We sell parts and accessories for 1:10 radio-controlled rock crawlers through hobby shops and online.
Our customers want a working recovery winch for the spare steering-servo bay. We ask for the design and supply of a servo winch, complete with line, hook and controller.

1. Volume is 1,500 a year. This is a premium accessory: strength and life come before price, but tooling must suit the volume.
2. It fits a bay opening of 41 x 21 mm, held by four M3 screws on 48.5 x 10 mm. There is 33 mm free above the mounting plate and 33 mm below. The line leaves along the length of the bay.
3. The complete set weighs no more than 100 g.
4. It pulls 10 kg (98 N) for up to a minute, with any amount of line on the spool, at 20 mm/s or more on 6 V.
5. It pays out at least 1.8 m with three turns still on the spool. The hook goes over a 5 mm bar.
6. It holds 10 kg with the supply off or unplugged, and lowers that load under the driver's control.
7. Drivers will stall it. A stall must not break anything.
8. Power and signal come only from the receiver: 4.8 to 6 V, a three-pin plug at 2.54 mm, and a 1 to 2 ms pulse for in, stop and out. It draws no more than 3.5 A and stops if the signal is lost.
9. The output has the common 25-tooth servo spline, 5.9 mm across, with an M3 screw, so that drums already on sale fit.
10. Anything outside the bay, apart from leads and plugs, fits a pocket of 50 x 15 x 8 mm.
11. It works in splashes, mud and wet grit.
12. It opens with hand tools for repair.

The maker should have, or buy in, the usual range of a precision-products firm: sheet metal, moulding, casting, machining, gear cutting, printing, springs, heat treatment, plating and electronics assembly.

**Design reasoning**

## What ten kilograms asks of a servo bay

Heights are z, from the lowest faces of the case screws' heads. The mounting plate is at z 29.1.

The spool carries 1.1 mm line on a 13 mm core. The line's centre runs at 7.05 mm radius on the core and 9.9 mm on the last turns. The rated pull therefore needs 98 x 9.9 = 970 N mm, and 98 N at 20 mm/s is 2.0 W at the line.

A 17 x 18 mm brushed motor is about the largest that stands upright in a 20.4 mm wide case. At 6 V it runs at 15,000 rpm and stalls at 3.0 A (6 V over 2.0 ohm with leads and bridge) and 10.3 N mm. Its peak output is 1,571 rad/s x 0.01034 / 4 = 4.1 W.

| Choice | Taken | Weighed against it | Why that loses |
|---|---|---|---|
| Reduction | four spur stages, 263:1 | three stages of 6.4:1 | a 10-tooth, module 0.5 pinion needs a wheel of about 33 mm; the case is 18 mm wide inside |
| Holding | spur train with a wrap-spring brake | self-locking worm | at 45% efficiency, 4.1 W leaves 1.8 W, under the 2.0 W needed |
| | | shorting the motor | 98 N still creeps out at about 13 mm/s, and it needs a live controller |
| Output shaft | bearings 30 mm apart | lower bearing in the gear deck, 14 mm below the upper | the upper bearing sees about 760 N at stall, against 670 N static |
| Middle of the case | milled aluminium | a third moulding | it insulates the motor, and needs another mould |

## Four meshes on two pins

The gears zigzag between two 2 mm pins, 9 mm apart. Each mesh is taken as 93% efficient.

| Mesh | Teeth | Module | Wheel face | Stall torque on the driven gear |
|---|---|---|---|---|
| 1 | 9:46 | 0.3 | 1.1 mm | 49 N mm |
| 2 | 11:49 | 0.3 | 1.5 mm | 204 N mm |
| 3 | 10:35 | 0.4 | 2.2 mm | 643 N mm |
| 4 | 10:33 | 0.5 | 4.0 mm | 1,970 N mm |

The last mesh carries 643 / 2.5 = 257 N. With a form factor of 0.3, its pinion sees 257 / (0.5 x 4.0 x 0.3) = 430 MPa, so the pinions are hardened. They are shifted out by 0.4 module, which strengthens the roots and leaves wall round the pins.

Stall pull is 1,970 / 9.9 = 199 N on the last turns and 279 N on the core. With 98 N on the line, the speed is 27 to 29 mm/s at 6 V.

## An overhung spool and a long shaft

The spool stands wholly above its bearings. The worst case is a stall on the top turn of the bare core: 279 N at z 56.35. Bearing centres are at z 8.5 and 38.8.

- Upper bearing: 279 x 47.9 / 30.3 = 441 N from the line. The last mesh adds 208 N if it pushes the same way, which makes 649 N. A sealed 696 carries 670 N static.
- Lower bearing: up to 230 N. An MR126 carries 295 N.

The lower bearing needs a well that fills the spool end of the case. No room remains there for a circuit board, so the controller goes in the outside pocket.

## Holding with no power

The brake sits on the second gear, where the line's torque has fallen to 970 x 0.93² / 11.55 = 73 N mm. At the spool it would have to hold 970.

A left-hand spring of flat wire, 0.45 mm deep across the coil and 0.4 mm high, grips a fixed 7.6 mm drum and a hub of the same diameter. The load turns the hub the way that tightens the spring. Winding in, the spring overruns. Paying out, the second wheel turns about 14 degrees and pushes the spring's free tang, which opens it. If the line is slack, the wheel meets the hub's key after 35 degrees.

The spring's 7.3 mm free bore gives a grip of 6.0 N mm. With about 7.5 working turns on the drum and greased friction of 0.08, it holds 6.0 x (e^3.77 - 1) = 255 N mm, or about 344 N of line. The drag costs 3% of the stall torque.

The wire's depth is set by a friction of 0.06. There the brake alone holds 6.0 x (e^2.83 - 1) = 96 N mm, or about 129 N; 0.4 mm square wire would grip with 4.3 N mm and hold only about 92 N.

## Case, heat and water

The aluminium middle holds the motor, both pins and the lower bearing. A minute at 1.6 A puts 1.6² x 1.8 = 4.6 W into the motor. Lowering 98 N over 2 m puts up to 196 J into the brake. Both flow into about 21 g of aluminium; the lowering alone warms it by about 10 K.

The covers are moulded in two-plate tools with draft and no slides. The upper bearing's seat is then bored, because it needs a press fit. Each seam has a 0.7 mm ring squeezed to 0.52 mm, and the four screws pass outside the rings. The upper bearing's own seals close the shaft.

## Pieces

| Piece | Material | Process |
|---|---|---|
| Middle case | aluminium 6061-T6 | milled, anodised |
| Top case, bottom cover | PA6-GF30 | moulded |
| Wheels and pinions | 42CrMo4 | turned, hobbed; pinions and third wheel hardened |
| Output gear with shaft | 16MnCr5 | turned, hobbed, splined, case-hardened, ground |
| Brake hub | 42CrMo4 | turned, milled |
| Brake drum | 42CrMo4 | turned, broached, hardened, ground |
| Brake spring | spring steel | coiled |
| Spool | aluminium 6061-T6 | turned, broached, anodised |
| Hook | aluminium 7075-T6 | milled, polished |
| Pin bushes | brass C360 | turned, knurled |
| Controller board | FR4 | etched, assembled |
| Label | PET | die-cut |

Bought parts: motor, capacitor, bearings, dowel pins, screws, seals, grommet, plugs, sleeve and 110 kg braided line.

## Leads and controller

Two wires leave low on the end wall through a grommet. Its notch is open to the seam, so the finished lead is soldered to the motor before the cover closes. A two-pin plug joins it to the controller, 42.5 x 12.8 x 5.8 mm in its shrunk sleeve. The receiver lead has three wires. The controller limits current to 3 A winding in and 0.4 A paying out, cuts out after 1 s of stall winding in or a minute of heavy pull, and stops without a pulse. A stall paying out doesn't trip it, but puts only 0.4² x 1.8 = 0.3 W into the motor.

The lower limit is for line wound on backwards, which the brake doesn't hold. Less the 0.15 A that the motor takes to idle, 0.4 A gives 0.25 x 3.6 = 0.9 N mm. On the last turns that lifts at most 0.9 x 263 x 0.75 / 9.9 = 18 N, and the motor's own friction holds about 19 N; on the core the two are about 25 N and 27 N. Opening the brake takes about 0.3 N mm of the 0.9.

## Assembly and repair

1. Press the pins and lower bearing into the middle case; put in the motor, with its pinion on, from below and screw it to the gear deck from above.
2. Drop in the first gear, the second gear with its brake, the output gear and the third gear; grease them.
3. Lower the top case over shaft and pins. The shaft slides in both bearings, so it lifts off again by hand.
4. Fit lead, grommet, bottom cover and four screws, then the spool and line.
5. Hang 10 kg on every winch and pull the plug.

## Check against the brief

| Need | Verdict |
|---|---|
| 1. Cost and tooling | not costed; two moulds. Life isn't shown: the buyer is to say how many pulls, and the wear of gears, brushes and brake is to be worked out for them |
| 2. Bay | met: 40.7 x 20.6 mm below the tabs, 29.1 mm above and below the plate (41 x 21 and 33 allowed) |
| 3. 100 g | not shown: the estimate is 78 g, but piece volumes suggest nearer 90 g, so add up all pieces, leads and grease, and weigh the first ones |
| 4. Pull and speed | met by calculation: 27 mm/s at the slowest (20 asked); heating to be tested |
| 5. Line and hook | met: about 2.0 m (1.8 asked), and a 6.3 mm mouth for the 5 mm bar |
| 6. Holding | met by calculation at nominal size: about 129 N at a friction of 0.06, but 98 N if the spring's free bore is 7.37 mm, so its tolerance is to be set from that; to be tested on each winch, and lowering to be tested in cold grease |
| 7. Stall | not shown: the upper bearing has 3% in hand, but at 95% a mesh it sees about 704 N, over its 670 N. The winding-in current limit must fall or the bearing grow; the spool screw's grip against 279 x 10.15 = 2,830 N mm of tilt is to be worked out; then to be tested |
| 8. Supply | 3.0 A at stall (3.5 allowed), met; the current in a reversal and the control functions to be tested with the firmware |
| 9. Spline | met: 25 teeth, 5.9 mm, M3; drums on sale to be tried on it |
| 10. Pocket | met: 42.5 x 12.8 x 5.8 mm in 50 x 15 x 8 |
| 11. Water and grit | to be tested; if the upper bearing's seals let any in, the shaft needs a seal of its own |
| 12. Repair | met: the line and its knot come out first, since the knot covers the spool's screw; then that screw and four case screws |

Open points, and two limits within the brief (the 70 s and the 4.8 V):

- The brake holds one way, so line wound on backwards is held only by the motor's friction, about 19 N on the last turns. By calculation the 0.4 A limit keeps such line from lifting more, but with only about 7% in hand, so the limit is to be tested against the motor's real friction, and lowered if that is less. The spool must also be marked with its winding direction. Whether the motor still opens the brake at 0.4 A in cold grease is to be tested.
- After a stall the spring's upper tang reaches at most about 1,220 MPa, against an estimated 1,400, which the spring's maker is to confirm. That is the figure for 0.4 mm square wire; the deeper wire has 27% more section modulus, which takes off more than the 45 MPa that its tighter fit adds.
- The last five turns stand 0.05 mm proud of the flanges, which must grow.
- Winding in 2 m at full load takes about 70 s, longer than the minute that the pull is rated for.
- On 4.8 V the loaded speed falls to about 17 mm/s.
- The plugs are rated at 3 A, with nothing in hand at stall; they too need a lower winding-in limit, or a higher rating.

design.py (build123d, millimetres) builds the pieces and their assembly, and ends with product, the parts list, where each made piece names the folder of its shop programs. Its other words: bodies: what moves as one, the first standing still; joins: how the copies of a body hold; joints: a tree, each at 0 in the pose drawn; holds_by: the pair that keeps a setting, or hand, or load; loose: taken away before the rest moves; flexible: thin and springy; couples: gears, screws, belts and cables; cables: drawn only; order: each copy with the way it comes from, and how far; show: about six seconds of the product at work; stands: false if it is held, hung or bolted down; mounted: what a wall, door or bench holds; in_place: wound, tied or threaded where it sits; yearly: how many are made in a year; spec: the ratings, loads, sizes and flows of such a product; drives: what moves each axis; tools: tool points with their payload; tolerances: datums, sizes and fits that matter, by piece. Part 1 of 2:

FILE: design.py
"""Servo winch: a standard servo case, a four-stage spur train with a load brake, a spool with line and hook, and its controller."""
import functools
import math
from collections import namedtuple

from build123d import *


# ---- Case. The mount is the standard servo bay: four 4.5 holes on 48.5 x 10.
CASE_L, CASE_W, CORNER_R = 40.5, 20.4, 1.2
COVER_Z, LOWER_SEAM, UPPER_SEAM, SKIRT_TOP, DECK_TOP = 0.6, 6.0, 24.5, 27.8, 40.7
SKIRT_STEP, DRAFT, COVER_DRAFT, COVER_EDGE_R = 0.1, 0.6, 2.0, 0.7
TAB_Z, TAB_T, TAB_SPAN, TAB_W, TAB_R, TAB_EDGE_R = 29.1, 3.5, 55.0, 20.2, 2.0, 0.3
MOUNT_X, MOUNT_Y, MOUNT_D, MOUNT_SLOT = 48.5, 10.0, 4.5, 1.3
TAB_RIB_T, TAB_RIB_H = 1.2, 1.8
RIDGE_Z, EAVE_SPOOL, EAVE_LEAD, RIDGE_R, EAVE_R = 39.1, 36.7, 35.6, 6.0, 0.4
DECK_W, DECK_END, DECK_R, DECK_SLOPE, DECK_EDGE_R = 14.0, 15.7, 1.8, 22.0, 0.5
BOSS_D, BOSS_TOP, BOSS_DRAFT = 17.1, 42.2, 3.0  # the round bearing boss under the spool
GUSSET_W, GUSSET_Y, GUSSET_TOP, CORNER_RIB_T, CORNER_RIB_ANGLE, CORNER_RIB_REACH = 2.8, 3.8, 40.1, 1.2, 42.0, 12.9
LABEL_L, LABEL_W, LABEL_T, LABEL_R, LABEL_X = 15.6, 10.3, 0.1, 0.5, 6.4
GROOVES, GROOVE_Z, GROOVE_PITCH, GROOVE_W, GROOVE_DEPTH = 9, 8.5, 1.55, 0.5, 0.3
WALL = 1.3
ROOM_X, ROOM_R = 10.1, 8.95  # the round-ended room inside both covers
SPIGOT_R, LOWER_SPIGOT_Z, GEAR_DECK = 8.85, 4.8, 26.0
SPIGOT_GAP_X, SPIGOT_GAP, GAP_PAD_Y = 9.0, 7.0, 8.6  # beside the motor the lower spigot is left out, and pads of the cover back the seal
SEAL_CORD, REBATE_R, REBATE_H = 0.7, 9.75, 0.52  # each ring hugs its spigot, clear of the cover's rim, and is squeezed 26% along z
LIGHTENING_X, LIGHTENING_Y, LIGHTENING_D, LIGHTENING_TOP, UNDERCUT_D = -0.5, 6.2, 3.4, 23.5, 18.0  # two holes and an undercut of the well lighten the middle case
SCREW_X, SCREW_Y = 18.0, 8.0
SCREW_D, SCREW_L = 2.0, 30.0
SCREW_HEAD_D, SCREW_SEAT, SCREW_CLEAR, NOTCH_R = 3.8, 1.66, 2.3, 2.1
SCREW_PILOT, SCREW_PILOT_TOP = 1.7, 33.0
LEAD_IN = 0.3

# ---- Gear train, packed with grease. Pinions are shifted out and wheels in by the same amount, and the pinions' tips are cut back to leave a land.
# The last two wheels have more backlash, because the moulded top case shares in setting their centres
Gear = namedtuple("Gear", "module teeth shift z0 z1 backlash", defaults=[0.02])
SHIFT, TIP_CUT, WIDE_BACKLASH, PRESSURE_ANGLE = 0.4, 0.1, 0.05, 20.0
MOTOR_PINION, FIRST_WHEEL = Gear(0.3, 9, SHIFT, 24.0, 27.6), Gear(0.3, 46, -SHIFT, 26.25, 27.35)
FIRST_PINION, SECOND_WHEEL = Gear(0.3, 11, SHIFT, FIRST_WHEEL.z1, 29.45), Gear(0.3, 49, -SHIFT, 27.7, 29.2)
SECOND_PINION, THIRD_WHEEL = Gear(0.4, 10, SHIFT, 33.4, 36.15), Gear(0.4, 35, -SHIFT, 33.8, 36.0, WIDE_BACKLASH)
THIRD_PINION, OUTPUT_WHEEL = Gear(0.5, 10, SHIFT, 29.5, THIRD_WHEEL.z0), Gear(0.5, 33, -SHIFT, 29.5, 33.5, WIDE_BACKLASH)
STAGES = [(MOTOR_PINION, FIRST_WHEEL), (FIRST_PINION, SECOND_WHEEL), (SECOND_PINION, THIRD_WHEEL), (THIRD_PINION, OUTPUT_WHEEL)]
RATIOS = [wheel.teeth / pinion.teeth for pinion, wheel in STAGES]
CENTRES = [pinion.module * (pinion.teeth + wheel.teeth) / 2 for pinion, wheel in STAGES]
OUTPUT_X = -10.2
CENTRE_X = OUTPUT_X + CENTRES[3]
END_X, MOTOR_X = CENTRE_X + CENTRES[1], CENTRE_X + CENTRES[0]
FIRST_HUB_D, SECOND_HUB_D, THIRD_HUB_D = 2.75, 3.2, 4.0  # the bores that the pinions are pressed into
FIRST_PRESS, SECOND_PRESS, THIRD_PRESS, MOTOR_PRESS = 0.02, 0.03, 0.025, 0.006  # interference at each pinion
BORE_BREAK, FINE_BREAK, HUB_LEAD = 0.2, 0.1, 0.2  # a wheel's chamfer clears the radius at the root of the hub; the two smallest pinions have wall for the fine one only
PIN_D, PIN_SEAT, PIN_BORE, PIN_VENT, PIN_TOP, CENTRE_PIN_L, END_PIN_L = 2.0, 1.98, 2.05, 1.0, 38.6, 16.0, 10.0  # each pin is pressed home on the floor of its seat
END_PLAY, TOP_PLAY = 0.05, 0.15  # between machined faces, and against a moulded one
BRIDGE_D, BRIDGE_FLAT, BRIDGE_TOP = 6.8, 1.75, 31.4  # carries the end pin over the motor pinion
BUSH_D, BUSH_Z, BUSH_L, BUSH_PRESS, BUSH_BOSS_D = 4.0, 36.3, 3.1, 0.04, 6.2  # knurled outside
FIRST_HUB_END, SECOND_HUB_END, THIRD_HUB_END = GEAR_DECK + END_PLAY, BRIDGE_TOP + END_PLAY, BUSH_Z - TOP_PLAY

# ---- Load brake, greased, inside the second wheel's hat. A left-hand wrap spring grips a fixed drum and the hub on the second pinion.
# The line's pull turns the hub clockwise, seen from above, which draws the spring tight on the drum. The wheel is loose on the hub:
# winding in, it drives the hub's key and the spring overruns; paying out, it first pushes the lower tang, which opens the spring
HAT_D, HAT_BORE, HAT_ROOF, HAT_H = 10.4, 8.8, 0.8, SECOND_PINION.z0 - END_PLAY - SECOND_WHEEL.z0  # the second wheel's hollow hub
DRUM_D, DRUM_Z, DRUM_FLANGE_D, DRUM_FLANGE_T = 7.6, SECOND_WHEEL.z0, 8.4, 0.3
DRUM_BORE, DRUM_PLAY = 6.0, 0.1  # the drum slips onto the bridge's neck, whose flat keys it
DRUM_H, DRUM_FLAT = BRIDGE_TOP - DRUM_Z, BRIDGE_FLAT + DRUM_PLAY / 2
HUB_H, HUB_DISC = SECOND_PINION.z0 - SECOND_HUB_END, SECOND_WHEEL.z0 + HAT_H - HAT_ROOF - SECOND_HUB_END
WHEEL_BORE, WHEEL_PLAY = 4.2, 0.04  # the wheel rocks on the hub's boss, under the ends of the pinion's teeth
ROOF_BAND, BOSS_BAND = 0.03, 0.015  # plus or minus, on the hat's roof and the boss's height, so that the pinion never clamps the wheel
KEY_W, KEY_R, KEYWAY_R, LOST_MOTION, KEY_FILLET = 1.2, DRUM_D / 2 - BORE_BREAK, 4.1, 35, 0.6  # the key's free turn in its keyway, in degrees
SPRING_WIRE, SPRING_WIRE_H, SPRING_PITCH, SPRING_TURNS, SPRING_FREE_D = 0.45, 0.4, 0.41, 9.75, 7.3  # flat wire, its depth across the coil and its height; the coil's bore before it is fitted
SPRING_R, SPRING_Z = (DRUM_D + SPRING_WIRE) / 2, DRUM_Z + DRUM_FLANGE_T + END_PLAY
TANG_R, TANG_L, TANG_NOTCH = 0.8, 0.4, 1.1  # both tangs' bend and straight end, and the hub's notch for the upper one
LOWER_TANG = 180  # degrees from the key
UPPER_TANG = (LOWER_TANG - 360 * SPRING_TURNS) % 360
WINDOW_R, WINDOW_W, WINDOW_ARC = 5.0, 2.0, (135, 195)  # the wheel's window for the lower tang, between the centres of its round ends

# ---- Output shaft. Its bearings stand 30 apart, because the spool is overhung. A stall on the top turn of the bare core, with the
# last mesh pushing the same way, puts 650 N on the upper one (696: 670 N static) and 230 N on the lower (MR126: 295 N)
Bearing = namedtuple("Bearing", "d width rings ball z")
BEARING_BORE, LOWER_BEARING, UPPER_BEARING = 6.0, Bearing(12.0, 3.0, (7.7, 10.2), 1.6, 7.0), Bearing(15.0, 5.0, (8.4, 12.6), 2.8, BUSH_Z)
JOURNAL_D = BEARING_BORE - 0.005  # g5: the shaft slides through both bearings, so the top case and the gears lift off by hand
LOWER_SEAT_D, UPPER_SEAT_D = LOWER_BEARING.d - 0.005, UPPER_BEARING.d - 0.04  # each outer ring is a light press fit against a shoulder, in a bored seat
WELL_D, BEARING_RELIEF, SHAFT_HOLE = 15.5, 10.5, 9.5  # the well down to the lower bearing, and the holes that clear the inner rings
SHANK_D, SHOULDER_D, SHOULDER_L, OUTPUT_COLLAR_D, OUTPUT_HOLLOW_D, OUTPUT_HOLLOW_L = 6.2, 7.2, 1.0, 6.7, 4.5, 26.0
SPLINE_TEETH, SPLINE_D, SPLINE_ROOT, SPLINE_Z, SHAFT_TOP = 25, 5.9, 5.3, 42.5, 46.2  # the 25-tooth servo spline
SPLINE_GROOVE, RELIEF_D, RELIEF_W = (0.06, 0.62), 5.25, 0.8  # the V grooves' width at root and tip, and the neck that they run out into
SOCKET_D, SOCKET_BORE, SOCKET_PLAY = 5.96, 5.4, 0.03  # the spool's 25-tooth socket, with its play at each flank before coating
SPOOL_SCREW_D, SPOOL_SCREW_L, TAP_DEPTH, TAP_DRILL_D, TAP_DRILL_DEPTH = 3.0, 6.0, 5.5, 2.5, 7.0  # M3

# ---- Motor, 6 V, and its bore
MOTOR_D, MOTOR_L, MOTOR_FACE, MOTOR_SHAFT_D, MOTOR_BOSS_D, MOTOR_BOSS_H = 17.0, 18.0, 22.0, 1.5, 4.0, 0.6
MOTOR_SCREW_Y, MOTOR_SCREW_D, MOTOR_SCREW_L, MOTOR_SCREW_CLEAR, MOTOR_TAP_DEPTH = 5.5, 1.6, 6.0, 1.8, 3.2
MOTOR_FLAT, MOTOR_PILOT_D = 0.55, 1.0  # the shaft's D-cut carries the torque, so the pinion's thin rim needs only a light press
MOTOR_PIP_X, MOTOR_PIP_D, MOTOR_PIP_H = 6.5, 1.7, 1.0  # a pip on the motor's face enters a third hole in the deck, and clocks it
TERMINAL_Y, TERMINAL_W, TERMINAL_T, TERMINAL_L = 4.5, 1.6, 0.4, 1.6
MOTOR_BORE, PINION_POCKET_D, PINION_POCKET_TOP = 17.05, 4.2, 27.9
DRUM_RECESS = PINION_POCKET_TOP - DRUM_Z  # the brake drum's flat overhangs the motor pinion, and is cut back to the pocket's ceiling
VOLTS, MOTOR_RPM, IDLE_AMPS, MOTOR_OHMS, LEAD_OHMS, BRIDGE_OHMS, STAGE_EFFICIENCY = 6, 15000, 0.15, 1.8, 0.1, 0.1, 0.93
STALL_AMPS = VOLTS / (MOTOR_OHMS + LEAD_OHMS + BRIDGE_OHMS)

# ---- Spool, line and hook
SPOOL_Z, SPOOL_H, FLANGE_D, FLANGE_T, FLANGE_BREAK = 42.4, 15.8, 20.8, 1.3, 0.2
SPOOL_BORE, SPOOL_SINK = 6.4, 9.0
CORE_D, SPOOL_WEB, SPOOL_SCREW_CLEAR, LINE_HOLE_D, LINE_HOLE_Z = 13.0, 1.6, 3.2, 1.6, 12.0
LINE_D, LINE_TURNS = 1.1, 12
LINE_LAYERS, LAYER_STEP, LINE_LENGTH = 3, 0.95, 2200  # three full layers, each in the valleys of the last, and five turns over them
WOUND_R = CORE_D / 2 + LINE_D + (LINE_LAYERS - 1) * LAYER_STEP
HOOK_T, HOOK_EYE_D, LATCH_HOLE, LATCH_HOLE_D = 3.5, 2.8, (4.2, 1.2), 1.2
HOOK_OUTLINE = [(-2.9, 2.7, 2.7), (6.6, 2.7, 1.8), (9.2, 0.4, 2.5), (14.5, 0.4, 3.1), (14.5, 6.7, 2.8), (11.3, 6.9, 0.9), (9.6, 9.0, 0.5), (10.2, 9.9, 0.5), (11.6, 9.1, 1.8),
                (17.1, 9.1, 4.9), (17.1, -2.8, 5.6), (8.6, -2.8, 4.0), (5.6, -1.1, 2.5), (3.2, -1.1, 1.8), (1.8, -2.9, 1.8), (-2.9, -2.9, 2.7)]  # x, y, corner radius
CROSSING_TURNS = [(3.1, 6, 200), (5.4, 8, 170), (7.7, 10, 140), (10.1, 8, 110), (12.5, 6, 80)]  # height, lean and heading; the turns are closed rings
KNOT_AT = (-1.7, 1.1, HOOK_T + 1.75)
HOOK_PLANE = Plane((-24.9, -8.1, 36.1), x_dir=(-0.12, 0.99, -0.08), z_dir=(0.78, 0.15, 0.61))

# ---- Leads and controller. The red pair are JST RCY, 2.5 pitch; the receiver plug is the 2.54 pitch servo plug.
WIRE_D, SIGNAL_WIRE_D, EXIT_Z = 1.5, 1.2, 3.2
NOTCH_W, NOTCH_Z, NOTCH_DRAFT, GROMMET_SEAT, GROMMET_FLANGE, GROMMET_SQUEEZE = 4.6, 2.15, 3.0, 18.4, 0.8, 0.12  # the lead's notch is open to the seam
RCY_PITCH, RCY_W, RCY_H, RCY_COLLAR, RCY_NOSE, RCY_SOCKET_L, RCY_GRIP = 2.5, 7.0, 4.0, 2.5, (9.5, 5.0, 2.6), 19.0, 0.03
RCY_MOUTH_L, RCY_TAIL = 10.5, (6.0, 3.3)
RX_PITCH, RX_PLUG = 2.54, (14.0, 7.8, 2.6)
BOARD_L, BOARD_W, BOARD_T, BOARD_R, BOARD_X, BOARD_Z = 28.0, 12.0, 1.0, 1.0, 24.0, 4.6  # its parts face down
PAD_X, PAD_PITCH, PAD_HOLE = -12.2, 2.0, 1.0  # five wire holes across the board's end
SLEEVE_WALL, SLEEVE_H = 0.45, 5.8  # shrunk tight on the board's edges
SLEEVE_ROWS = [(0, 8.4, 2.8), (5.5, 8.8, 3.2), (10, 12.8, SLEEVE_H), (38, 12.8, SLEEVE_H), (42.5, 11, 1.4)]  # x, width, height
NECK_L, NECK_Y, NECK_Z = 3.0, (-2.95, -1.35, 0.2, 1.5, 2.8), SLEEVE_H / 2  # the lining closes round the five wires
PLUG_PLACE = Pos(121, 70.5, RCY_H / 2) * Rot(Z=62)
CONTROLLER_PLACE = Pos(131, 17, 0) * Rot(Z=247)
RX_PLACE = CONTROLLER_PLACE * Pos(14, 24, RX_PLUG[2] / 2)

SCREWS = [(sx * SCREW_X, sy * SCREW_Y) for sx in (-1, 1) for sy in (-1, 1)]
MOTOR_SCREWS = [(MOTOR_X, side * MOTOR_SCREW_Y) for side in (-1, 1)]
MOTOR_PIP = (MOTOR_X + MOTOR_PIP_X, 0)
LIGHTENING = [(LIGHTENING_X, side * LIGHTENING_Y) for side in (-1, 1)]
PINS = [(CENTRE_X, 0), (END_X, 0)]
PIN_SEATS = [(CENTRE_X, GEAR_DECK, PIN_TOP - CENTRE_PIN_L), (END_X, BRIDGE_TOP, PIN_TOP - END_PIN_L)]  # x, mouth, floor
PADS = [(PAD_X, (2 - k) * PAD_PITCH) for k in range(5)]
UP = (Align.CENTER, Align.CENTER, Align.MIN)
UNDERSIDE = Plane.XY.rotated((180, 0, 0))


def level(z):
    return Plane.XY.offset(z)


def polar(r, angle):
    return r * math.cos(angle), r * math.sin(angle)


def tip_d(gear):
    return gear.module * (gear.teeth + 2 + 2 * gear.shift - 2 * TIP_CUT * (gear.shift > 0))


def teeth(gear):
    """The outline of an involute spur gear with rounded roots, and a tooth on +x."""
    alpha, pitch, pitch_r = math.radians(PRESSURE_ANGLE), 2 * math.pi / gear.teeth, gear.module * gear.teeth / 2
    base_r, tip_r = pitch_r * math.cos(alpha), tip_d(gear) / 2
    root_r = pitch_r + (gear.shift - 1.25) * gear.module
    foot_r = max(base_r, root_r + 0.25 * gear.module)
    thickness = gear.module * (math.pi / 2 + 2 * gear.shift * math.tan(alpha)) - gear.backlash

    def flank(r, tooth, side):
        roll = math.acos(base_r / r)
        return polar(r, tooth * pitch + side * (thickness / (2 * pitch_r) + math.tan(alpha) - alpha - math.tan(roll) + roll))

    arcs = []
    for k in range(gear.teeth):
        arcs += [[flank(r, k, side) for r in (foot_r, (foot_r + tip_r) / 2, tip_r)[::-side]] for side in (-1, 1)]
        arcs += [[flank(tip_r, k, side) for side in (-1, 0, 1)], [flank(foot_r, k, 1), polar(root_r, (k + 0.5) * pitch), flank(foot_r, k + 1, -1)]]
    return Face(Wire([Edge.make_three_point_arc(*arc) for arc in arcs]))


def serration(outer_d, inner_d, play=0.0):
    """The corners of the spline, or of its socket, whose flanks stand off by the play: four for each V groove."""
    def half_angle(d):
        across = SPLINE_GROOVE[0] + (SPLINE_GROOVE[1] - SPLINE_GROOVE[0]) * (d - SPLINE_ROOT) / (SPLINE_D - SPLINE_ROOT)
        return (across - 2 * play) / d

    groove = [(outer_d, -1), (inner_d, -1), (inner_d, 1), (outer_d, 1)]
    return [polar(d / 2, 2 * math.pi * k / SPLINE_TEETH + side * half_angle(d)) for k in range(SPLINE_TEETH) for d, side in groove]


def turned(*corners):
    """A half section from (diameter, z) corners, to be revolved about z."""
    return Face(Wire.make_polygon([(d / 2, 0, z) for d, z in corners]))


def round_ended(r):
    """The plan that the covers' rooms, the spigots and the seals share."""
    return SlotCenterToCenter(2 * ROOM_X, 2 * r)


def rebate(seam, way):
    """The seat of a case seal, from a seam up (1) or down (-1) into a cover."""
    with BuildPart() as seat:
        with BuildSketch(level(seam)):
            round_ended(REBATE_R)
        extrude(amount=way * REBATE_H)
    return seat.part


def roof_section(drop=0.0):
    """All that lies under the gabled roof, seen from the side."""
    end = CASE_L / 2 + 1
    eaves = [(side * end, RIDGE_Z - drop + (z - RIDGE_Z) * (side * end - OUTPUT_X) / (side * CASE_L / 2 - OUTPUT_X)) for side, z in ((1, EAVE_LEAD), (-1, EAVE_SPOOL))]
    with BuildSketch(Plane.XZ) as section:
        Polygon((-end, 0), (end, 0), eaves[0], (OUTPUT_X, RIDGE_Z - drop), eaves[1], align=None)
        fillet(section.vertices().sort_by(Axis.Y)[-1], RIDGE_R)
    return section.sketch


@functools.cache
def gear_room():
    """The hollow of the top case."""
    ceiling, pocket_x = DECK_TOP - WALL, CENTRE_X
    with BuildPart() as room:
        with BuildSketch(level(UPPER_SEAM)):
            round_ended(ROOM_R)
        extrude(amount=BUSH_Z - UPPER_SEAM, taper=DRAFT)
        extrude(roof_section(WALL), amount=CASE_W, both=True, mode=Mode.INTERSECT)
        with BuildSketch(level(OUTPUT_WHEEL.z1)):  # over the third wheel and the second pinion
            with Locations(PINS[0]):
                Circle(tip_d(THIRD_WHEEL) / 2 + 0.3)
            with Locations(((CENTRE_X + DECK_END - WALL) / 2, 0)):
                RectangleRounded(DECK_END - WALL - CENTRE_X, DECK_W - WALL, DECK_R)
        extrude(amount=BUSH_Z - OUTPUT_WHEEL.z1, taper=DRAFT)
        with BuildSketch(level(BUSH_Z)):  # coring round the two bush bosses
            with Locations(((pocket_x + DECK_END - WALL - 0.2) / 2, 0)):
                RectangleRounded(DECK_END - WALL - 0.2 - pocket_x, DECK_W - 2 * WALL, DECK_R)
            with Locations(PINS):
                Circle(BUSH_BOSS_D / 2, mode=Mode.SUBTRACT)
        extrude(amount=ceiling - BUSH_Z)
        add(rebate(UPPER_SEAM, 1))
        with Locations(*[(x, y, BUSH_Z) for x, y in PINS]):
            Cylinder(BUSH_D / 2, BUSH_L, align=UP)
        mouth, shoulder = UPPER_BEARING.d + 2 * LEAD_IN, UPPER_BEARING.z + UPPER_BEARING.width
        seats = turned((0, OUTPUT_WHEEL.z1), (mouth, OUTPUT_WHEEL.z1), (mouth, UPPER_BEARING.z - LEAD_IN), (UPPER_SEAT_D, UPPER_BEARING.z + LEAD_IN),
                       (UPPER_SEAT_D, shoulder), (SHAFT_HOLE, shoulder), (SHAFT_HOLE, BOSS_TOP), (0, BOSS_TOP))
        revolve(Pos(OUTPUT_X, 0) * seats, Axis((OUTPUT_X, 0, 0), (0, 0, 1)))
        with BuildSketch(level(UPPER_SEAM)):
            with Locations(SCREWS):
                Circle(SCREW_PILOT / 2)
        extrude(amount=SCREW_PILOT_TOP - UPPER_SEAM, taper=DRAFT)
    return room.part


@functools.cache
def make_top_case():
    end, tab_top, foot = CASE_L / 2, TAB_Z + TAB_T, EAVE_LEAD - 0.5
    with BuildPart() as deck:
        with BuildSketch(level(DECK_TOP)) as plan:
            with Locations((OUTPUT_X, 0)):
                Rectangle(DECK_END - OUTPUT_X, DECK_W, align=(Align.MIN, Align.CENTER))
                Circle(DECK_W / 2)
            fillet(plan.vertices().group_by(Axis.X)[-1], DECK_R)
        extrude(amount=DECK_TOP - foot, dir=(0, 0, -1), taper=-DECK_SLOPE)
        fillet(deck.edges().group_by(Axis.Z)[-1], DECK_EDGE_R)
    with BuildPart() as boss:
        with BuildSketch(level(BOSS_TOP)):
            with Locations((OUTPUT_X, 0)):
                Circle(BOSS_D / 2)
        extrude(amount=BOSS_TOP - foot, dir=(0, 0, -1), taper=-BOSS_DRAFT)
        fillet(boss.edges().group_by(Axis.Z)[-1], DECK_EDGE_R)
    with BuildPart() as tabs:
        with BuildSketch(level(TAB_Z)):
            RectangleRounded(TAB_SPAN, TAB_W, TAB_R)
        extrude(amount=TAB_T, taper=DRAFT)
        fillet(tabs.edges().group_by(Axis.Z)[-1], TAB_EDGE_R)
        with BuildSketch(level(TAB_Z)):
            with GridLocations(MOUNT_X, MOUNT_Y, 2, 2):
                Circle(MOUNT_D / 2)
            with GridLocations(TAB_SPAN, MOUNT_Y, 2, 2):
                Rectangle(TAB_SPAN - MOUNT_X, MOUNT_SLOT)
        extrude(amount=TAB_T, taper=-DRAFT, mode=Mode.SUBTRACT)
    with BuildPart() as case:
        with BuildSketch(level(TAB_Z)) as parting:
            RectangleRounded(CASE_L + 2 * SKIRT_STEP, CASE_W + 2 * SKIRT_STEP, CORNER_R)
        extrude(amount=DECK_TOP - TAB_Z, taper=DRAFT)
        extrude(roof_section(), amount=CASE_W, both=True, mode=Mode.INTERSECT)
        fillet([e for e in case.edges() if e.bounding_box().min.Z > tab_top and max(abs(e.center().X) - end, abs(e.center().Y) - CASE_W / 2) > -CORNER_R], EAVE_R)
        extrude(parting.sketch, amount=SKIRT_TOP - TAB_Z, taper=DRAFT)
        with BuildSketch(level(SKIRT_TOP)):
            RectangleRounded(CASE_L, CASE_W, CORNER_R)
        extrude(amount=UPPER_SEAM - SKIRT_TOP, taper=DRAFT)
        add(deck.part)
        with Locations((LABEL_X, 0, DECK_TOP - LABEL_T)):
            Box(LABEL_L + 0.5, LABEL_W + 0.5, LABEL_T, align=UP, mode=Mode.SUBTRACT)
        add(boss.part)
        with BuildSketch(*[Plane.XZ.offset(side * GUSSET_Y) for side in (-1, 1)]):
            Polygon((DECK_END - 1, foot), (end - EAVE_R, foot), (end - EAVE_R, EAVE_LEAD + 0.1), (DECK_END, GUSSET_TOP), (DECK_END - 1, GUSSET_TOP), align=None)
        extrude(amount=GUSSET_W / 2, both=True)
        for side in (-1, 1):
            with BuildSketch(Pos(OUTPUT_X, 0) * Rot(Z=180 + side * CORNER_RIB_ANGLE) * Plane.XZ.location):
                Polygon((DECK_W / 2 - 1, foot), (CORNER_RIB_REACH, foot), (CORNER_RIB_REACH, EAVE_SPOOL), (BOSS_D / 2, GUSSET_TOP), (DECK_W / 2 - 1, GUSSET_TOP), align=None)
            extrude(amount=CORNER_RIB_T / 2, both=True)
        add(tabs.part)
        with BuildSketch(Plane.XZ):
            rib_end = TAB_SPAN / 2 - 0.4
            Polygon((-rib_end, tab_top), (rib_end, tab_top), (end - 0.2, tab_top + TAB_RIB_H), (0.2 - end, tab_top + TAB_RIB_H), align=None)
        extrude(amount=TAB_RIB_T / 2, both=True)
        add(gear_room(), mode=Mode.SUBTRACT)
    return case.part


def bridge_plan(d=BRIDGE_D):
    """The boss for the end pin, or its neck, flattened to clear the first wheel."""
    with BuildSketch() as plan:
        with Locations(PINS[1]):
            Circle(d / 2)
        with Locations((END_X - BRIDGE_FLAT, 0)):
            Rectangle(BRIDGE_D, BRIDGE_D, align=(Align.MAX, Align.CENTER), mode=Mode.SUBTRACT)
    return plan.sketch


@functools.cache
def make_middle_case():
    with BuildPart() as case:
        with BuildSketch(level(LOWER_SPIGOT_Z)):
            round_ended(SPIGOT_R)
        extrude(amount=GEAR_DECK - LOWER_SPIGOT_Z)
        chamfer(case.edges().group_by(Axis.Z)[0] + case.edges().group_by(Axis.Z)[-1], LEAD_IN)
        with Locations((SPIGOT_GAP_X, 0, LOWER_SPIGOT_Z)):
            Box(SPIGOT_GAP, CASE_W, LOWER_SEAM - LOWER_SPIGOT_Z, align=UP, mode=Mode.SUBTRACT)
        with BuildSketch(level(LOWER_SEAM)):
            RectangleRounded(CASE_L, CASE_W, CORNER_R)
            with Locations(SCREWS):
                Circle(SCREW_CLEAR / 2, mode=Mode.SUBTRACT)
        extrude(amount=UPPER_SEAM - LOWER_SEAM)
        with Locations(*[(0, side * CASE_W / 2, GROOVE_Z + k * GROOVE_PITCH) for side in (-1, 1) for k in range(GROOVES)]):
            Box(CASE_L, 2 * GROOVE_DEPTH, GROOVE_W, mode=Mode.SUBTRACT)
        extrude(Pos(Z=GEAR_DECK) * bridge_plan(), amount=DRUM_Z - GEAR_DECK)
        extrude(Pos(Z=DRUM_Z) * bridge_plan(DRUM_BORE - DRUM_PLAY), amount=DRUM_H)
        chamfer(case.edges().group_by(Axis.Z)[-1], LEAD_IN)
        with Locations(UNDERSIDE.offset(-LOWER_SPIGOT_Z)):
            with Locations((MOTOR_X, 0)):
                CounterSinkHole(MOTOR_BORE / 2, MOTOR_BORE / 2 + LEAD_IN, MOTOR_FACE - LOWER_SPIGOT_Z, 90)
                Hole(PINION_POCKET_D / 2, PINION_POCKET_TOP - LOWER_SPIGOT_Z)
            with Locations((OUTPUT_X, 0)):
                Hole(WELL_D / 2, LOWER_SEAM - LOWER_SPIGOT_Z)
            with Locations(LIGHTENING):
                Hole(LIGHTENING_D / 2, LIGHTENING_TOP - LOWER_SPIGOT_Z)
        well_floor = LOWER_BEARING.z + LOWER_BEARING.width
        with Locations((OUTPUT_X, 0, well_floor)):
            Cylinder(WELL_D / 2, GEAR_DECK - well_floor, align=UP, mode=Mode.SUBTRACT)
            Cylinder(UNDERCUT_D / 2, LIGHTENING_TOP - well_floor, align=UP, mode=Mode.SUBTRACT)
            CounterSinkHole(LOWER_SEAT_D / 2, LOWER_BEARING.d / 2 + LEAD_IN, LOWER_BEARING.width, 90)
            Hole(BEARING_RELIEF / 2, well_floor - LOWER_SEAM)
        with Locations(*[(x, y, GEAR_DECK) for x, y in (*MOTOR_SCREWS, MOTOR_PIP)]):
            Hole(MOTOR_SCREW_CLEAR / 2, GEAR_DECK - MOTOR_FACE)
        for x, mouth, floor in PIN_SEATS:
            with Locations((x, 0, mouth)):
                CounterSinkHole(PIN_SEAT / 2, PIN_D / 2 + LEAD_IN / 2, mouth - floor, 90)
                Hole(PIN_VENT / 2, mouth - floor + 1)
    return case.part


def lead_notch(grow=0.0):
    """The notch in the bottom cover's end wall, open to the seam; grown, it is the body of the grommet."""
    bottom, top, half = NOTCH_Z - grow, LOWER_SEAM + grow, NOTCH_W / 2 + grow
    flare = (top - bottom) * math.tan(math.radians(NOTCH_DRAFT))
    with BuildPart() as notch:
        with BuildSketch(Plane.YZ.offset(GROMMET_SEAT)) as section:
            Polygon((-half, bottom), (half, bottom), (half + flare, top), (-half - flare, top), align=None)
            fillet(section.vertices().group_by(Axis.Y)[0], EXIT_Z - bottom)
        extrude(amount=CASE_L / 2 - GROMMET_SEAT)
    return notch.part


@functools.cache
def cover_room():
    """The hollow of the bottom cover."""
    with BuildPart() as room:
        with BuildSketch(level(LOWER_SEAM)):
            round_ended(ROOM_R)
        extrude(amount=COVER_Z + WALL - LOWER_SEAM, taper=DRAFT)
        with Locations((GROMMET_SEAT, 0, 0)):  # flat seat for the grommet
            Box(CASE_L, CASE_W, LOWER_SPIGOT_Z - TOP_PLAY, align=(Align.MIN, Align.CENTER, Align.MIN), mode=Mode.SUBTRACT)
        with BuildSketch(level(COVER_Z)):  # pads that keep the wall over the screw notches
            with Locations(SCREWS):
                Circle(NOTCH_R + 0.9)
        extrude(amount=SCREW_SEAT + WALL - COVER_Z, mode=Mode.SUBTRACT)
        with BuildSketch(level(LOWER_SEAM)):  # pads in the spigot's gaps
            with Locations(*[(SPIGOT_GAP_X, side * (GAP_PAD_Y + WALL / 2)) for side in (-1, 1)]):
                Rectangle(SPIGOT_GAP - 2 * LEAD_IN, WALL)
        extrude(amount=LOWER_SEAM - COVER_Z, dir=(0, 0, -1), taper=-DRAFT, mode=Mode.SUBTRACT)
        add(rebate(LOWER_SEAM, -1))
    return room.part


def cover_body():
    with BuildPart() as body:
        with BuildSketch(level(LOWER_SEAM)):
            RectangleRounded(CASE_L, CASE_W, CORNER_R)
        extrude(amount=COVER_Z - LOWER_SEAM, taper=COVER_DRAFT)
        fillet(body.edges().group_by(Axis.Z)[0], COVER_EDGE_R)
    return body.part


@functools.cache
def make_bottom_cover():
    with BuildPart() as cover:
        add(cover_body())
        with BuildSketch():  # open corner notches for the screw heads
            with GridLocations(2 * (SCREW_X + NOTCH_R), 2 * (SCREW_Y + NOTCH_R), 2, 2):
                RectangleRounded(4 * NOTCH_R, 4 * NOTCH_R, NOTCH_R)
        extrude(amount=SCREW_SEAT, mode=Mode.SUBTRACT)
        with BuildSketch(level(SCREW_SEAT)):
            with Locations(SCREWS):
                Circle(SCREW_CLEAR / 2)
        extrude(amount=LOWER_SEAM - SCREW_SEAT, taper=DRAFT, mode=Mode.SUBTRACT)
        add(cover_room(), mode=Mode.SUBTRACT)
        add(lead_notch(), mode=Mode.SUBTRACT)
    return cover.part


def make_label():
    with BuildPart() as label:
        with BuildSketch():
            RectangleRounded(LABEL_L, LABEL_W, LABEL_R)
        extrude(amount=LABEL_T)
    return label.part


def width(gear):
    return gear.z1 - gear.z0


def spur(gear, bore):
    """A plain wheel on z = 0, with a lead-in at each end of its bore."""
    with BuildPart() as wheel:
        extrude(teeth(gear), amount=width(gear))
        with Locations(level(width(gear)), UNDERSIDE):
            CounterSinkHole(bore / 2, bore / 2 + BORE_BREAK, width(gear), 90)
    return wheel.part


def pinion(gear, d, hub_end, lead_in):
    """A pinion on z = 0 that runs on a pin, with a hub that is pressed into its wheel and ends in a thrust face."""
    root, way = (0, -1) if hub_end < gear.z0 else (width(gear), 1)
    end = hub_end - gear.z0
    with BuildPart() as body:
        extrude(teeth(gear), amount=width(gear))
        revolve(turned((0, root), (d, root), (d, end - way * HUB_LEAD), (d - HUB_LEAD, end), (0, end)), Axis.Z)
        with Locations(level(max(end, width(gear))), UNDERSIDE.offset(-min(end, 0))):
            CounterSinkHole(PIN_BORE / 2, PIN_BORE / 2 + lead_in, END_PIN_L, 90)
    return body.part


def make_motor_pinion():
    with BuildPart() as gear:
        extrude(teeth(MOTOR_PINION), amount=width(MOTOR_PINION))
        with BuildSketch():
            Circle((MOTOR_SHAFT_D - MOTOR_PRESS) / 2)
            split(bisect_by=Plane.YZ.offset(MOTOR_FLAT), keep=Keep.BOTTOM)
        extrude(amount=width(MOTOR_PINION), mode=Mode.SUBTRACT)
        with Locations(level(width(MOTOR_PINION)), UNDERSIDE):
            CounterSinkHole(MOTOR_PILOT_D / 2, MOTOR_SHAFT_D / 2 + FINE_BREAK, width(MOTOR_PINION), 90)
    return gear.part


def make_first_wheel():
    return spur(FIRST_WHEEL, FIRST_HUB_D)


def make_first_pinion():
    return pinion(FIRST_PINION, FIRST_HUB_D + FIRST_PRESS, FIRST_HUB_END, FINE_BREAK)


def at_radius(plan, r):
    """The corners of a plan that lie at r from its origin."""
    return plan.vertices().filter_by(lambda corner: abs(math.hypot(corner.X, corner.Y) - r) < 1e-4)


def keyway_plan():
    """The second wheel's bore, with the room that the hub's key sweeps; the flank that winds in lies against the key."""
    with BuildSketch() as plan:
        for angle in (0, LOST_MOTION / 2, LOST_MOTION):
            Rectangle(HAT_D, KEY_W, rotation=angle, align=(Align.MIN, Align.CENTER))
        Polygon((0, 0), (HAT_D, 0), polar(HAT_D, math.radians(LOST_MOTION)), align=None)
        Circle(KEYWAY_R, mode=Mode.INTERSECT)
        Circle(WHEEL_BORE / 2)
        fillet(at_radius(plan, KEYWAY_R), KEY_FILLET)
        fillet(at_radius(plan, WHEEL_BORE / 2), KEY_FILLET + FINE_BREAK)
    return plan.sketch


def make_second_wheel():
    with BuildPart() as wheel:
        extrude(teeth(SECOND_WHEEL), amount=width(SECOND_WHEEL))
        Cylinder(HAT_D / 2, HAT_H, align=UP)
        chamfer(wheel.edges().group_by(Axis.Z)[-1], LEAD_IN)
        with Locations(UNDERSIDE):
            Hole(HAT_BORE / 2, HAT_H - HAT_ROOF)
        with Locations(UNDERSIDE.offset(HAT_ROOF - HAT_H)):
            CounterSinkHole(WHEEL_BORE / 2, WHEEL_BORE / 2 + LEAD_IN, HAT_ROOF, 90)
        with BuildSketch():
            add(keyway_plan())
            SlotArc(CenterArc((0, 0), WINDOW_R, WINDOW_ARC[0], WINDOW_ARC[1] - WINDOW_ARC[0]), WINDOW_W)
        extrude(amount=HAT_H, mode=Mode.SUBTRACT)
    return wheel.part


def key_plan():
    """The brake hub's boss, with its key on +x."""
    boss_r = (WHEEL_BORE - WHEEL_PLAY) / 2
    with BuildSketch() as plan:
        Rectangle(DRUM_D, KEY_W, align=(Align.MIN, Align.CENTER))
        Circle(KEY_R, mode=Mode.INTERSECT)
        Circle(boss_r)
        fillet(at_radius(plan, boss_r), KEY_FILLET)
    return plan.sketch


def hub_plan():
    """The brake hub's disc, with the notch whose rounded flank draws the upper tang."""
    flank, floor = SPRING_WIRE / 2 - TANG_R, SPRING_R - TANG_R - TANG_L - TANG_NOTCH / 2
    with BuildSketch() as plan:
        Circle(DRUM_D / 2)
        with Locations(Rot(Z=UPPER_TANG) * Pos(floor, flank)):
            SlotOverall(DRUM_D, TANG_NOTCH, align=(Align.MIN, Align.MAX), mode=Mode.SUBTRACT)
        for side, r in ((0, TANG_R - SPRING_WIRE / 2), (TANG_NOTCH, BORE_BREAK)):
            corner = Rot(Z=UPPER_TANG) * Pos(DRUM_D / 2, flank - side)
            fillet(at_radius(plan, DRUM_D / 2).sort_by_distance(corner.position)[0], r)
    return plan.sketch


def make_brake_hub():
    with BuildPart() as hub:
        extrude(hub_plan(), amount=HUB_DISC)
        revolve(turned((2 * KEY_R, HUB_DISC), (DRUM_D, HUB_DISC - BORE_BREAK), (DRUM_D, HUB_DISC)), Axis.Z, mode=Mode.SUBTRACT)
        extrude(Pos(Z=HUB_DISC) * key_plan(), amount=HUB_H - HUB_DISC)
        with Locations(level(HUB_H)):
            CounterSinkHole(SECOND_HUB_D / 2, SECOND_HUB_D / 2 + BORE_BREAK, HUB_H, 90)
    return hub.part


def make_brake_drum():
    with BuildPart() as drum:
        Cylinder(DRUM_D / 2, DRUM_H, align=UP)
        Cylinder(DRUM_FLANGE_D / 2, DRUM_FLANGE_T, align=UP)
        with BuildSketch():
            Circle(DRUM_BORE / 2)
            split(bisect_by=Plane.YZ.offset(-DRUM_FLAT))
        extrude(amount=DRUM_H, mode=Mode.SUBTRACT)
        with Locations(UNDERSIDE):
            Hole(DRUM_BORE / 2, DRUM_RECESS)
    return drum.part


def make_brake_spring():
    """As fitted, from the lower tang, which points out beside +x, up to the upper tang, which points in."""
    rise, start = SPRING_TURNS * SPRING_PITCH, Pos(SPRING_R, 0, SPRING_WIRE_H / 2)
    end = Pos(Z=rise) * Rot(Z=UPPER_TANG - LOWER_TANG) * start
    with BuildSketch() as tang:
        with BuildLine():
            FilletPolyline((0, -FINE_BREAK), (0, TANG_R), (TANG_R + TANG_L, TANG_R), radius=TANG_R)
        trace(line_width=SPRING_WIRE)
        split(bisect_by=Plane.XZ, keep=Keep.BOTTOM)
    with BuildPart() as spring:
        with BuildSketch(start * Plane.XZ.location):
            Rectangle(SPRING_WIRE, SPRING_WIRE_H)
        sweep(path=Edge.make_helix(SPRING_PITCH, rise, SPRING_R, (0, 0, SPRING_WIRE_H / 2), lefthand=True), is_frenet=True)
        for place in (start, end * Rot(Z=180)):
            extrude(place * tang.sketch, amount=SPRING_WIRE_H / 2, both=True)
    return spring.part


def make_second_pinion():
    return pinion(SECOND_PINION, SECOND_HUB_D + SECOND_PRESS, SECOND_HUB_END, BORE_BREAK)


def make_third_wheel():
    return spur(THIRD_WHEEL, THIRD_HUB_D)


def make_third_pinion():
    return pinion(THIRD_PINION, THIRD_HUB_D + THIRD_PRESS, THIRD_HUB_END, LEAD_IN)


def make_output_gear():
    """The output wheel on z = 0, between its two journals and under the spline."""
    z = OUTPUT_WHEEL.z0
    foot, shoulder, collar = LOWER_BEARING.z - z, LOWER_BEARING.z + LOWER_BEARING.width - z, UPPER_BEARING.z - TOP_PLAY - z
    neck, spline, top = SPLINE_Z - RELIEF_W - z, SPLINE_Z - z, SHAFT_TOP - z
    with BuildPart() as gear:
        with BuildSketch(level(spline)):
            Polygon(*serration(SPLINE_D, SPLINE_ROOT), align=None)
        extrude(amount=top - spline)
        revolve(turned((SPLINE_D - 2 * LEAD_IN - 0.2, top + 0.1), (SPLINE_D + 0.2, top - LEAD_IN - 0.1), (SPLINE_D + 0.2, top + 0.1)), Axis.Z, mode=Mode.SUBTRACT)
        revolve(turned((0, foot), (JOURNAL_D - 2 * LEAD_IN, foot), (JOURNAL_D, foot + LEAD_IN), (JOURNAL_D, shoulder), (SHOULDER_D, shoulder),
                       (SHOULDER_D, shoulder + SHOULDER_L), (SHANK_D, shoulder + SHOULDER_L), (SHANK_D, 0), (OUTPUT_COLLAR_D, 0), (OUTPUT_COLLAR_D, collar), (JOURNAL_D, collar),
                       (JOURNAL_D, neck - (JOURNAL_D - RELIEF_D) / 2), (RELIEF_D, neck), (RELIEF_D, spline), (0, spline)), Axis.Z)
        extrude(teeth(OUTPUT_WHEEL), amount=width(OUTPUT_WHEEL))
        with Locations(level(top)):
            Hole(SPOOL_SCREW_D / 2, TAP_DEPTH)
            Hole(TAP_DRILL_D / 2, TAP_DRILL_DEPTH)
        with Locations(UNDERSIDE.offset(-foot)):
            Hole(OUTPUT_HOLLOW_D / 2, OUTPUT_HOLLOW_L)
    return gear.part


def make_pin_bush():
    with BuildPart() as bush:
        Cylinder((BUSH_D + BUSH_PRESS) / 2, BUSH_L, align=UP)
        chamfer(bush.edges().group_by(Axis.Z)[-1], LEAD_IN)
        with Locations(UNDERSIDE):
            CounterSinkHole(PIN_BORE / 2, PIN_BORE / 2 + LEAD_IN, BUSH_L, 90)
    return bush.part


SOCKET_DEPTH = SHAFT_TOP - SPOOL_Z


def make_spool():
    with BuildPart() as spool:
        Cylinder(FLANGE_D / 2, SPOOL_H, align=UP)
        revolve(turned((CORE_D, FLANGE_T), (FLANGE_D, FLANGE_T), (FLANGE_D, SPOOL_H - FLANGE_T), (CORE_D, SPOOL_H - FLANGE_T)), Axis.Z, mode=Mode.SUBTRACT)
        chamfer([e for e in spool.edges().filter_by(GeomType.CIRCLE) if e.radius > WOUND_R], FLANGE_BREAK)
        with Locations((0, 0, SPOOL_H)):
            CounterSinkHole(SPOOL_BORE / 2, SPOOL_SINK / 2, SPOOL_H - SOCKET_DEPTH - SPOOL_WEB, 90)
            Hole(SPOOL_SCREW_CLEAR / 2)
        with BuildSketch():
            Polygon(*serration(SOCKET_D, SOCKET_BORE, SOCKET_PLAY), align=None)
        extrude(amount=SOCKET_DEPTH, mode=Mode.SUBTRACT)
        Cone(SOCKET_D / 2 + FINE_BREAK, SOCKET_D / 2 - LEAD_IN, FINE_BREAK + LEAD_IN, align=UP, mode=Mode.SUBTRACT)
        with Locations(Plane.YZ.shift_origin((0, 0, LINE_HOLE_Z))):
            Cylinder(LINE_HOLE_D / 2, CORE_D, align=UP, mode=Mode.SUBTRACT)
    return spool.part


def make_hook():
    with BuildPart() as hook:
        with BuildSketch() as outline:
            Polygon(*[(x, y) for x, y, _ in reversed(HOOK_OUTLINE)], align=None)
            for x, y, r in HOOK_OUTLINE:
                fillet(outline.vertices().sort_by_distance((x, y, 0))[0], r)
        extrude(amount=HOOK_T)
        Hole(HOOK_EYE_D / 2)
        with Locations(LATCH_HOLE):
            Hole(LATCH_HOLE_D / 2)
    return hook.part


def make_controller_board():
    with BuildPart() as board:
        with BuildSketch():
            RectangleRounded(BOARD_L, BOARD_W, BOARD_R)
            with Locations(PADS):
                Circle(PAD_HOLE / 2, mode=Mode.SUBTRACT)
        extrude(amount=BOARD_T)
    return board.part


# ---- Bought parts
def make_motor():
    with BuildPart() as motor:
        with Locations((0, 0, -MOTOR_L)):
            Cylinder(MOTOR_D / 2, MOTOR_L, align=UP)
        chamfer(motor.edges().filter_by(GeomType.CIRCLE), LEAD_IN)
        with Locations((0, 0, -MOTOR_L / 2)):
            Cylinder(MOTOR_BOSS_D / 2, MOTOR_L + 2 * MOTOR_BOSS_H)
        with Locations((MOTOR_PIP_X, 0)):
            Cone(MOTOR_PIP_D / 2, MOTOR_PIP_D / 2 - FINE_BREAK, MOTOR_PIP_H, align=UP)
        with Locations(*[(0, side * TERMINAL_Y, -MOTOR_L - TERMINAL_L) for side in (-1, 1)]):
            Box(TERMINAL_W, TERMINAL_T, TERMINAL_L, align=UP)
        with Locations(*[(0, y, 0) for _, y in MOTOR_SCREWS]):
            Hole(MOTOR_SCREW_D / 2, MOTOR_TAP_DEPTH)
        Hole(MOTOR_SHAFT_D / 2 + 0.02, MOTOR_L)
    return motor.part

def make_motor_shaft():
    with BuildPart() as shaft:
        with Locations((0, 0, END_PLAY - MOTOR_L)):
            Cylinder(MOTOR_SHAFT_D / 2, MOTOR_PINION.z1 - MOTOR_FACE + MOTOR_L - END_PLAY, align=UP)
        chamfer(shaft.edges().group_by(Axis.Z)[-1], 0.15)
        with Locations((MOTOR_FLAT, 0, MOTOR_PINION.z0 - MOTOR_FACE)):
            Box(MOTOR_SHAFT_D, MOTOR_SHAFT_D, width(MOTOR_PINION), align=(Align.MIN, Align.CENTER, Align.MIN), mode=Mode.SUBTRACT)
    return shaft.part


def make_capacitor():
    """A ceramic disc whose two legs end on the motor's terminals."""
    with BuildPart() as capacitor:
        with Locations((-5, 0)):
            Cylinder(2, 1.4)
        fillet(capacitor.edges().filter_by(GeomType.CIRCLE), 0.5)
        with BuildSketch():
            with BuildLine():
                Polyline((0, TERMINAL_Y), (-2, TERMINAL_Y), (-5, 0.8), (-5, -0.8), (-2, -TERMINAL_Y), (0, -TERMINAL_Y))
                offset(amount=0.2)
            make_face()
            split(bisect_by=Plane.YZ.offset(-TERMINAL_W / 2), keep=Keep.BOTTOM)
        extrude(amount=0.2, both=True)
    return capacitor.part


def pan_screw(d, length, head_d, head_h, point):
    with BuildPart() as screw:
        revolve(turned((0, -length), (point[0], -length), (d, point[1] - length), (d, 0), (head_d, 0), (head_d, 0.5 * head_h), (0.65 * head_d, head_h), (0, head_h)), Axis.Z)
        with BuildSketch(level(head_h)):
            Rectangle(d, d / 4)
            Rectangle(d / 4, d)
        extrude(amount=-0.55 * head_h, mode=Mode.SUBTRACT)
    return screw.part


def make_case_screw():
    return pan_screw(SCREW_D, SCREW_L, SCREW_HEAD_D, SCREW_SEAT, (0.4, 1.6))


def make_motor_screw():
    return pan_screw(MOTOR_SCREW_D, MOTOR_SCREW_L, 3.2, 1.3, (1.2, 0.2))


def make_spool_screw():
    with BuildPart() as screw:
        revolve(turned((0, -SPOOL_SCREW_L), (2.3, -SPOOL_SCREW_L), (SPOOL_SCREW_D, 0.35 - SPOOL_SCREW_L), (SPOOL_SCREW_D, 0), (5.5, 0), (5.5, 2.7), (5, 3), (0, 3)), Axis.Z)
        with BuildSketch(level(3)):
            RegularPolygon(1.25, 6, major_radius=False)
        extrude(amount=-1.6, mode=Mode.SUBTRACT)
    return screw.part


def dowel(length):
    with BuildPart() as pin:
        Cylinder(PIN_D / 2, length, align=UP)
        chamfer(pin.edges().group_by(Axis.Z)[0], BORE_BREAK)
        chamfer(pin.edges().group_by(Axis.Z)[-1], LEAD_IN)
    return pin.part


def ball_row(bearing, play=0.0):
    """The balls in their cage, as one ring that runs in the inner ring's groove"""
    inside, outside = bearing.rings
    return Pos(Z=bearing.width / 2) * Solid.make_torus((inside + outside) / 4, bearing.ball / 2 + play)


def inner_ring(bearing):
    with BuildPart() as ring:
        Cylinder(bearing.rings[0] / 2, bearing.width, align=UP)
        with Locations(level(bearing.width), UNDERSIDE):
            CounterSinkHole(BEARING_BORE / 2, BEARING_BORE / 2 + 0.15, bearing.width, 90)
        add(ball_row(bearing, 0.02), mode=Mode.SUBTRACT)
    return ring.part


def outer_ring(bearing, sealed=False):
    with BuildPart() as ring:
        Cylinder(bearing.d / 2, bearing.width, align=UP)
        chamfer(ring.edges().filter_by(GeomType.CIRCLE), 0.15)
        Hole(bearing.rings[1] / 2)
        add(ball_row(bearing))
        if sealed:
            with BuildSketch(level(0.5), level(bearing.width - 0.5)):
                Circle(bearing.rings[1] / 2)
                Circle(bearing.rings[0] / 2 + 0.03, mode=Mode.SUBTRACT)
            extrude(amount=0.25, both=True)
    return ring.part


def make_case_seal():
    r = SPIGOT_R + SEAL_CORD / 2
    path = round_ended(r).wire()
    with BuildPart() as ring:
        with BuildSketch(Plane.YZ):
            with Locations((r, 0)):
                Circle(SEAL_CORD / 2)
        sweep(path=path)
    return ring.part


def make_grommet():
    """It fills the notch, carries the seal's rebate across it, and has a flange inside that takes the pull on the lead."""
    under_spigot = LOWER_SPIGOT_Z - TOP_PLAY
    with BuildPart() as grommet:
        add(lead_notch(GROMMET_SQUEEZE))
        with BuildSketch(level(under_spigot)):
            round_ended(ROOM_R)
        extrude(amount=LOWER_SEAM, mode=Mode.SUBTRACT)
        with BuildSketch(level(LOWER_SEAM - REBATE_H)):
            round_ended(REBATE_R)
        extrude(amount=LOWER_SEAM, mode=Mode.SUBTRACT)
        with BuildSketch(Plane.YZ.offset(GROMMET_SEAT)):
            with Locations((0, EXIT_Z)):
                RectangleRounded(NOTCH_W + 2, 2 * (EXIT_Z - NOTCH_Z) + 0.4, 0.6)
        extrude(amount=-GROMMET_FLANGE)
        with BuildSketch(Plane.YZ):
            with Locations(*[(side * (WIRE_D + 0.2) / 2, EXIT_Z) for side in (-1, 1)]):
                Circle(WIRE_D / 2)
        extrude(amount=CASE_L, mode=Mode.SUBTRACT)
    return grommet.part


def make_line():
    """The turns on the spool, the end through the cross hole and its stopper knot."""
    turn_r, top = WOUND_R - LINE_D / 2, SPOOL_H - FLANGE_T
    with BuildPart() as line:
        with BuildSketch(Plane.XZ):
            with Locations((CORE_D / 2, FLANGE_T)):
                Rectangle(turn_r + 0.1 - CORE_D / 2, top - FLANGE_T, align=Align.MIN)
            with Locations(*[(turn_r, FLANGE_T + (k + 0.5) * LINE_D) for k in range(LINE_TURNS)]):
                Circle(LINE_D / 2)
        revolve(axis=Axis.Z)
        with Locations(Plane.YZ.shift_origin((0, 0, LINE_HOLE_Z))):
            Cylinder(LINE_D / 2, CORE_D / 2 + 1, align=UP)
        for z, lean, heading in CROSSING_TURNS:
            with Locations(Pos(Z=z) * Rot(Z=heading) * Rot(X=lean)):
                Torus(turn_r + 0.4, LINE_D / 2)
        with Locations((0, 0, LINE_HOLE_Z + 0.4)):
            Sphere(2.1)
            for r, lean in ((2.3, (20, 10, 0)), (2.1, (-55, 35, 0))):
                Torus(r, 0.7, rotation=lean)
    return line.part


def make_hook_knot():
    """Two turns through the hook's eye, the knot and its frayed tail; drawn in the hook's frame."""
    turn = RectangleRounded(2.8, HOOK_T + LINE_D + 0.2, 0.8).wire()
    with BuildPart() as knot:
        for angle in (110, 170):
            path = Rot(Z=angle) * Pos(2.15, 0, HOOK_T / 2) * Rot(X=90) * turn
            with BuildSketch(Plane(path @ 0, z_dir=path % 0)):
                Circle(LINE_D / 2)
            sweep(path=path)
        with Locations(Plane(KNOT_AT, z_dir=(1, 0.55, 0))):
            Cylinder(1.15, 3.6)
            with Locations((0, 0, -1.2), (0, 0, 0), (0, 0, 1.2)):
                Torus(1.1, LINE_D / 2)
        with Locations(Plane(Vector(KNOT_AT) + (1.2, 0.9, 0.3), z_dir=(0.25, 0.57, -0.78))):
            Cylinder(LINE_D / 2 + 0.1, 5.5, align=UP)
            with Locations((0, 0, 5.2)):
                Cone(LINE_D / 2, 1.3, 2.2, align=UP)
    return knot.part


def make_sleeve():
    with BuildPart() as sleeve:
        for wall, mode in ((0, Mode.ADD), (SLEEVE_WALL, Mode.SUBTRACT)):
            ends = {0: NECK_L, len(SLEEVE_ROWS) - 1: -wall} if wall else {}
            for k, (x, w, h) in enumerate(SLEEVE_ROWS):
                with BuildSketch(Plane.YZ.offset(x + ends.get(k, 0))):
                    with Locations((0, SLEEVE_H / 2)):
                        RectangleRounded(w - 2 * wall, h - 2 * wall, min(1.2, h / 2 - 0.1) - wall)
            loft(ruled=True, mode=mode)
        with BuildSketch(Plane.YZ):
            for y, d in zip(NECK_Y, [WIRE_D] * 2 + [SIGNAL_WIRE_D] * 3):
                with Locations((y, NECK_Z)):
                    Circle(d / 2)
        extrude(amount=NECK_L, mode=Mode.SUBTRACT)
    return sleeve.part


def make_motor_plug():
    with BuildPart() as plug:
        Box(RCY_COLLAR, RCY_W, RCY_H, align=(Align.MIN, Align.CENTER, Align.CENTER))
        with BuildSketch(Plane.YZ.offset(RCY_COLLAR)) as nose:
            Rectangle(*RCY_NOSE[1:])
            chamfer(nose.vertices().group_by(Axis.Y)[-1], 0.6)  # key
        extrude(amount=RCY_NOSE[0])
        with Locations(Plane.YZ):
            with GridLocations(RCY_PITCH, 0, 2, 1):
                Hole(WIRE_D / 2 + 0.1, 3)
    return plug.part


def make_motor_socket():
    with BuildPart() as socket:
        Box(RCY_MOUTH_L, RCY_W, RCY_H, align=(Align.MIN, Align.CENTER, Align.CENTER))
        Box(RCY_SOCKET_L, *RCY_TAIL, align=(Align.MIN, Align.CENTER, Align.CENTER))
        fillet(socket.edges().filter_by(Axis.X), 0.4)
        with BuildSketch(Plane.YZ) as mouth:
            Rectangle(RCY_NOSE[1] - RCY_GRIP, RCY_NOSE[2])
            chamfer(mouth.vertices().group_by(Axis.Y)[-1], 0.6)
        extrude(amount=RCY_NOSE[0] + 0.2, mode=Mode.SUBTRACT)
        with Locations(Plane.YZ.offset(RCY_SOCKET_L)):
            with GridLocations(RCY_PITCH, 0, 2, 1):
                Hole(WIRE_D / 2 + 0.1, 3)
    return socket.part


def make_receiver_plug():
    with BuildPart() as plug:
        Box(*RX_PLUG, align=(Align.MIN, Align.CENTER, Align.CENTER))
        chamfer(plug.edges().filter_by(Axis.X).group_by(Axis.Z)[-1], 0.5)  # key
        for x, d, depth in ((0, SIGNAL_WIRE_D + 0.2, 3), (RX_PLUG[0], 1.0, 6)):
            with Locations(Plane.YZ.offset(x)):
                with GridLocations(RX_PITCH, 0, 3, 1):
                    Hole(d / 2, depth)
    return plug.part


def meshed(x, gear):
    """A gear on the axis at x, turned so that a gap faces the tooth of its neighbour on the spool's side."""
    return Pos(x, 0, gear.z0) * Rot(Z=0 if gear.teeth % 2 else 180 / gear.teeth)


if __name__ == "__main__":
    case_screw, motor_screw, bush, case_seal = make_case_screw(), make_motor_screw(), make_pin_bush(), make_case_seal()
    assembly = Compound(children=[
        Pos() * make_middle_case(),  # Middle case-1
        Pos() * make_top_case(),  # Top case-1
        Pos() * make_bottom_cover(),  # Bottom cover-1
        Pos(LABEL_X, 0, DECK_TOP - LABEL_T) * make_label(),  # Label-1
        *[Pos(x, y, SCREW_SEAT) * Rot(X=180) * case_screw for x, y in SCREWS],  # Case screw
        *[Pos(Z=z) * case_seal for z in (LOWER_SEAM - REBATE_H / 2, UPPER_SEAM + REBATE_H / 2)],  # Case seal
        Pos() * make_grommet(),  # Grommet-1
        Pos(MOTOR_X, 0, MOTOR_FACE) * make_motor(),  # Motor-1
        Pos(MOTOR_X, 0, MOTOR_FACE) * make_motor_shaft(),  # Motor shaft-1
        Pos(MOTOR_X, 0, MOTOR_FACE - MOTOR_L - TERMINAL_L / 2 - 0.1) * make_capacitor(),  # Capacitor-1
        *[Pos(x, y, GEAR_DECK) * motor_screw for x, y in MOTOR_SCREWS],  # Motor screw
        meshed(MOTOR_X, MOTOR_PINION) * make_motor_pinion(),  # Motor pinion-1
        Pos(CENTRE_X, 0, PIN_TOP - CENTRE_PIN_L) * dowel(CENTRE_PIN_L),  # Centre pin-1
        Pos(END_X, 0, PIN_TOP - END_PIN_L) * dowel(END_PIN_L),  # End pin-1
        *[Pos(x, y, BUSH_Z) * bush for x, y in PINS],  # Pin bush
        Pos(CENTRE_X, 0, FIRST_WHEEL.z0) * make_first_wheel(),  # First wheel-1
        Pos(CENTRE_X, 0, FIRST_PINION.z0) * make_first_pinion(),  # First pinion-1
        meshed(END_X, SECOND_WHEEL) * make_second_wheel(),  # Second wheel-1
        meshed(END_X, SECOND_PINION) * make_second_pinion(),  # Second pinion-1
        Pos(END_X, 0, SECOND_HUB_END) * make_brake_hub(),  # Brake hub-1
        Pos(END_X, 0, DRUM_Z) * make_brake_drum(),  # Brake drum-1
        Pos(END_X, 0, SPRING_Z) * Rot(Z=LOWER_TANG) * make_brake_spring(),  # Brake spring-1
        Pos(CENTRE_X, 0, THIRD_WHEEL.z0) * make_third_wheel(),  # Third wheel-1
        meshed(CENTRE_X, THIRD_PINION) * make_third_pinion(),  # Third pinion-1
        Pos(OUTPUT_X, 0, OUTPUT_WHEEL.z0) * make_output_gear(),  # Output gear-1
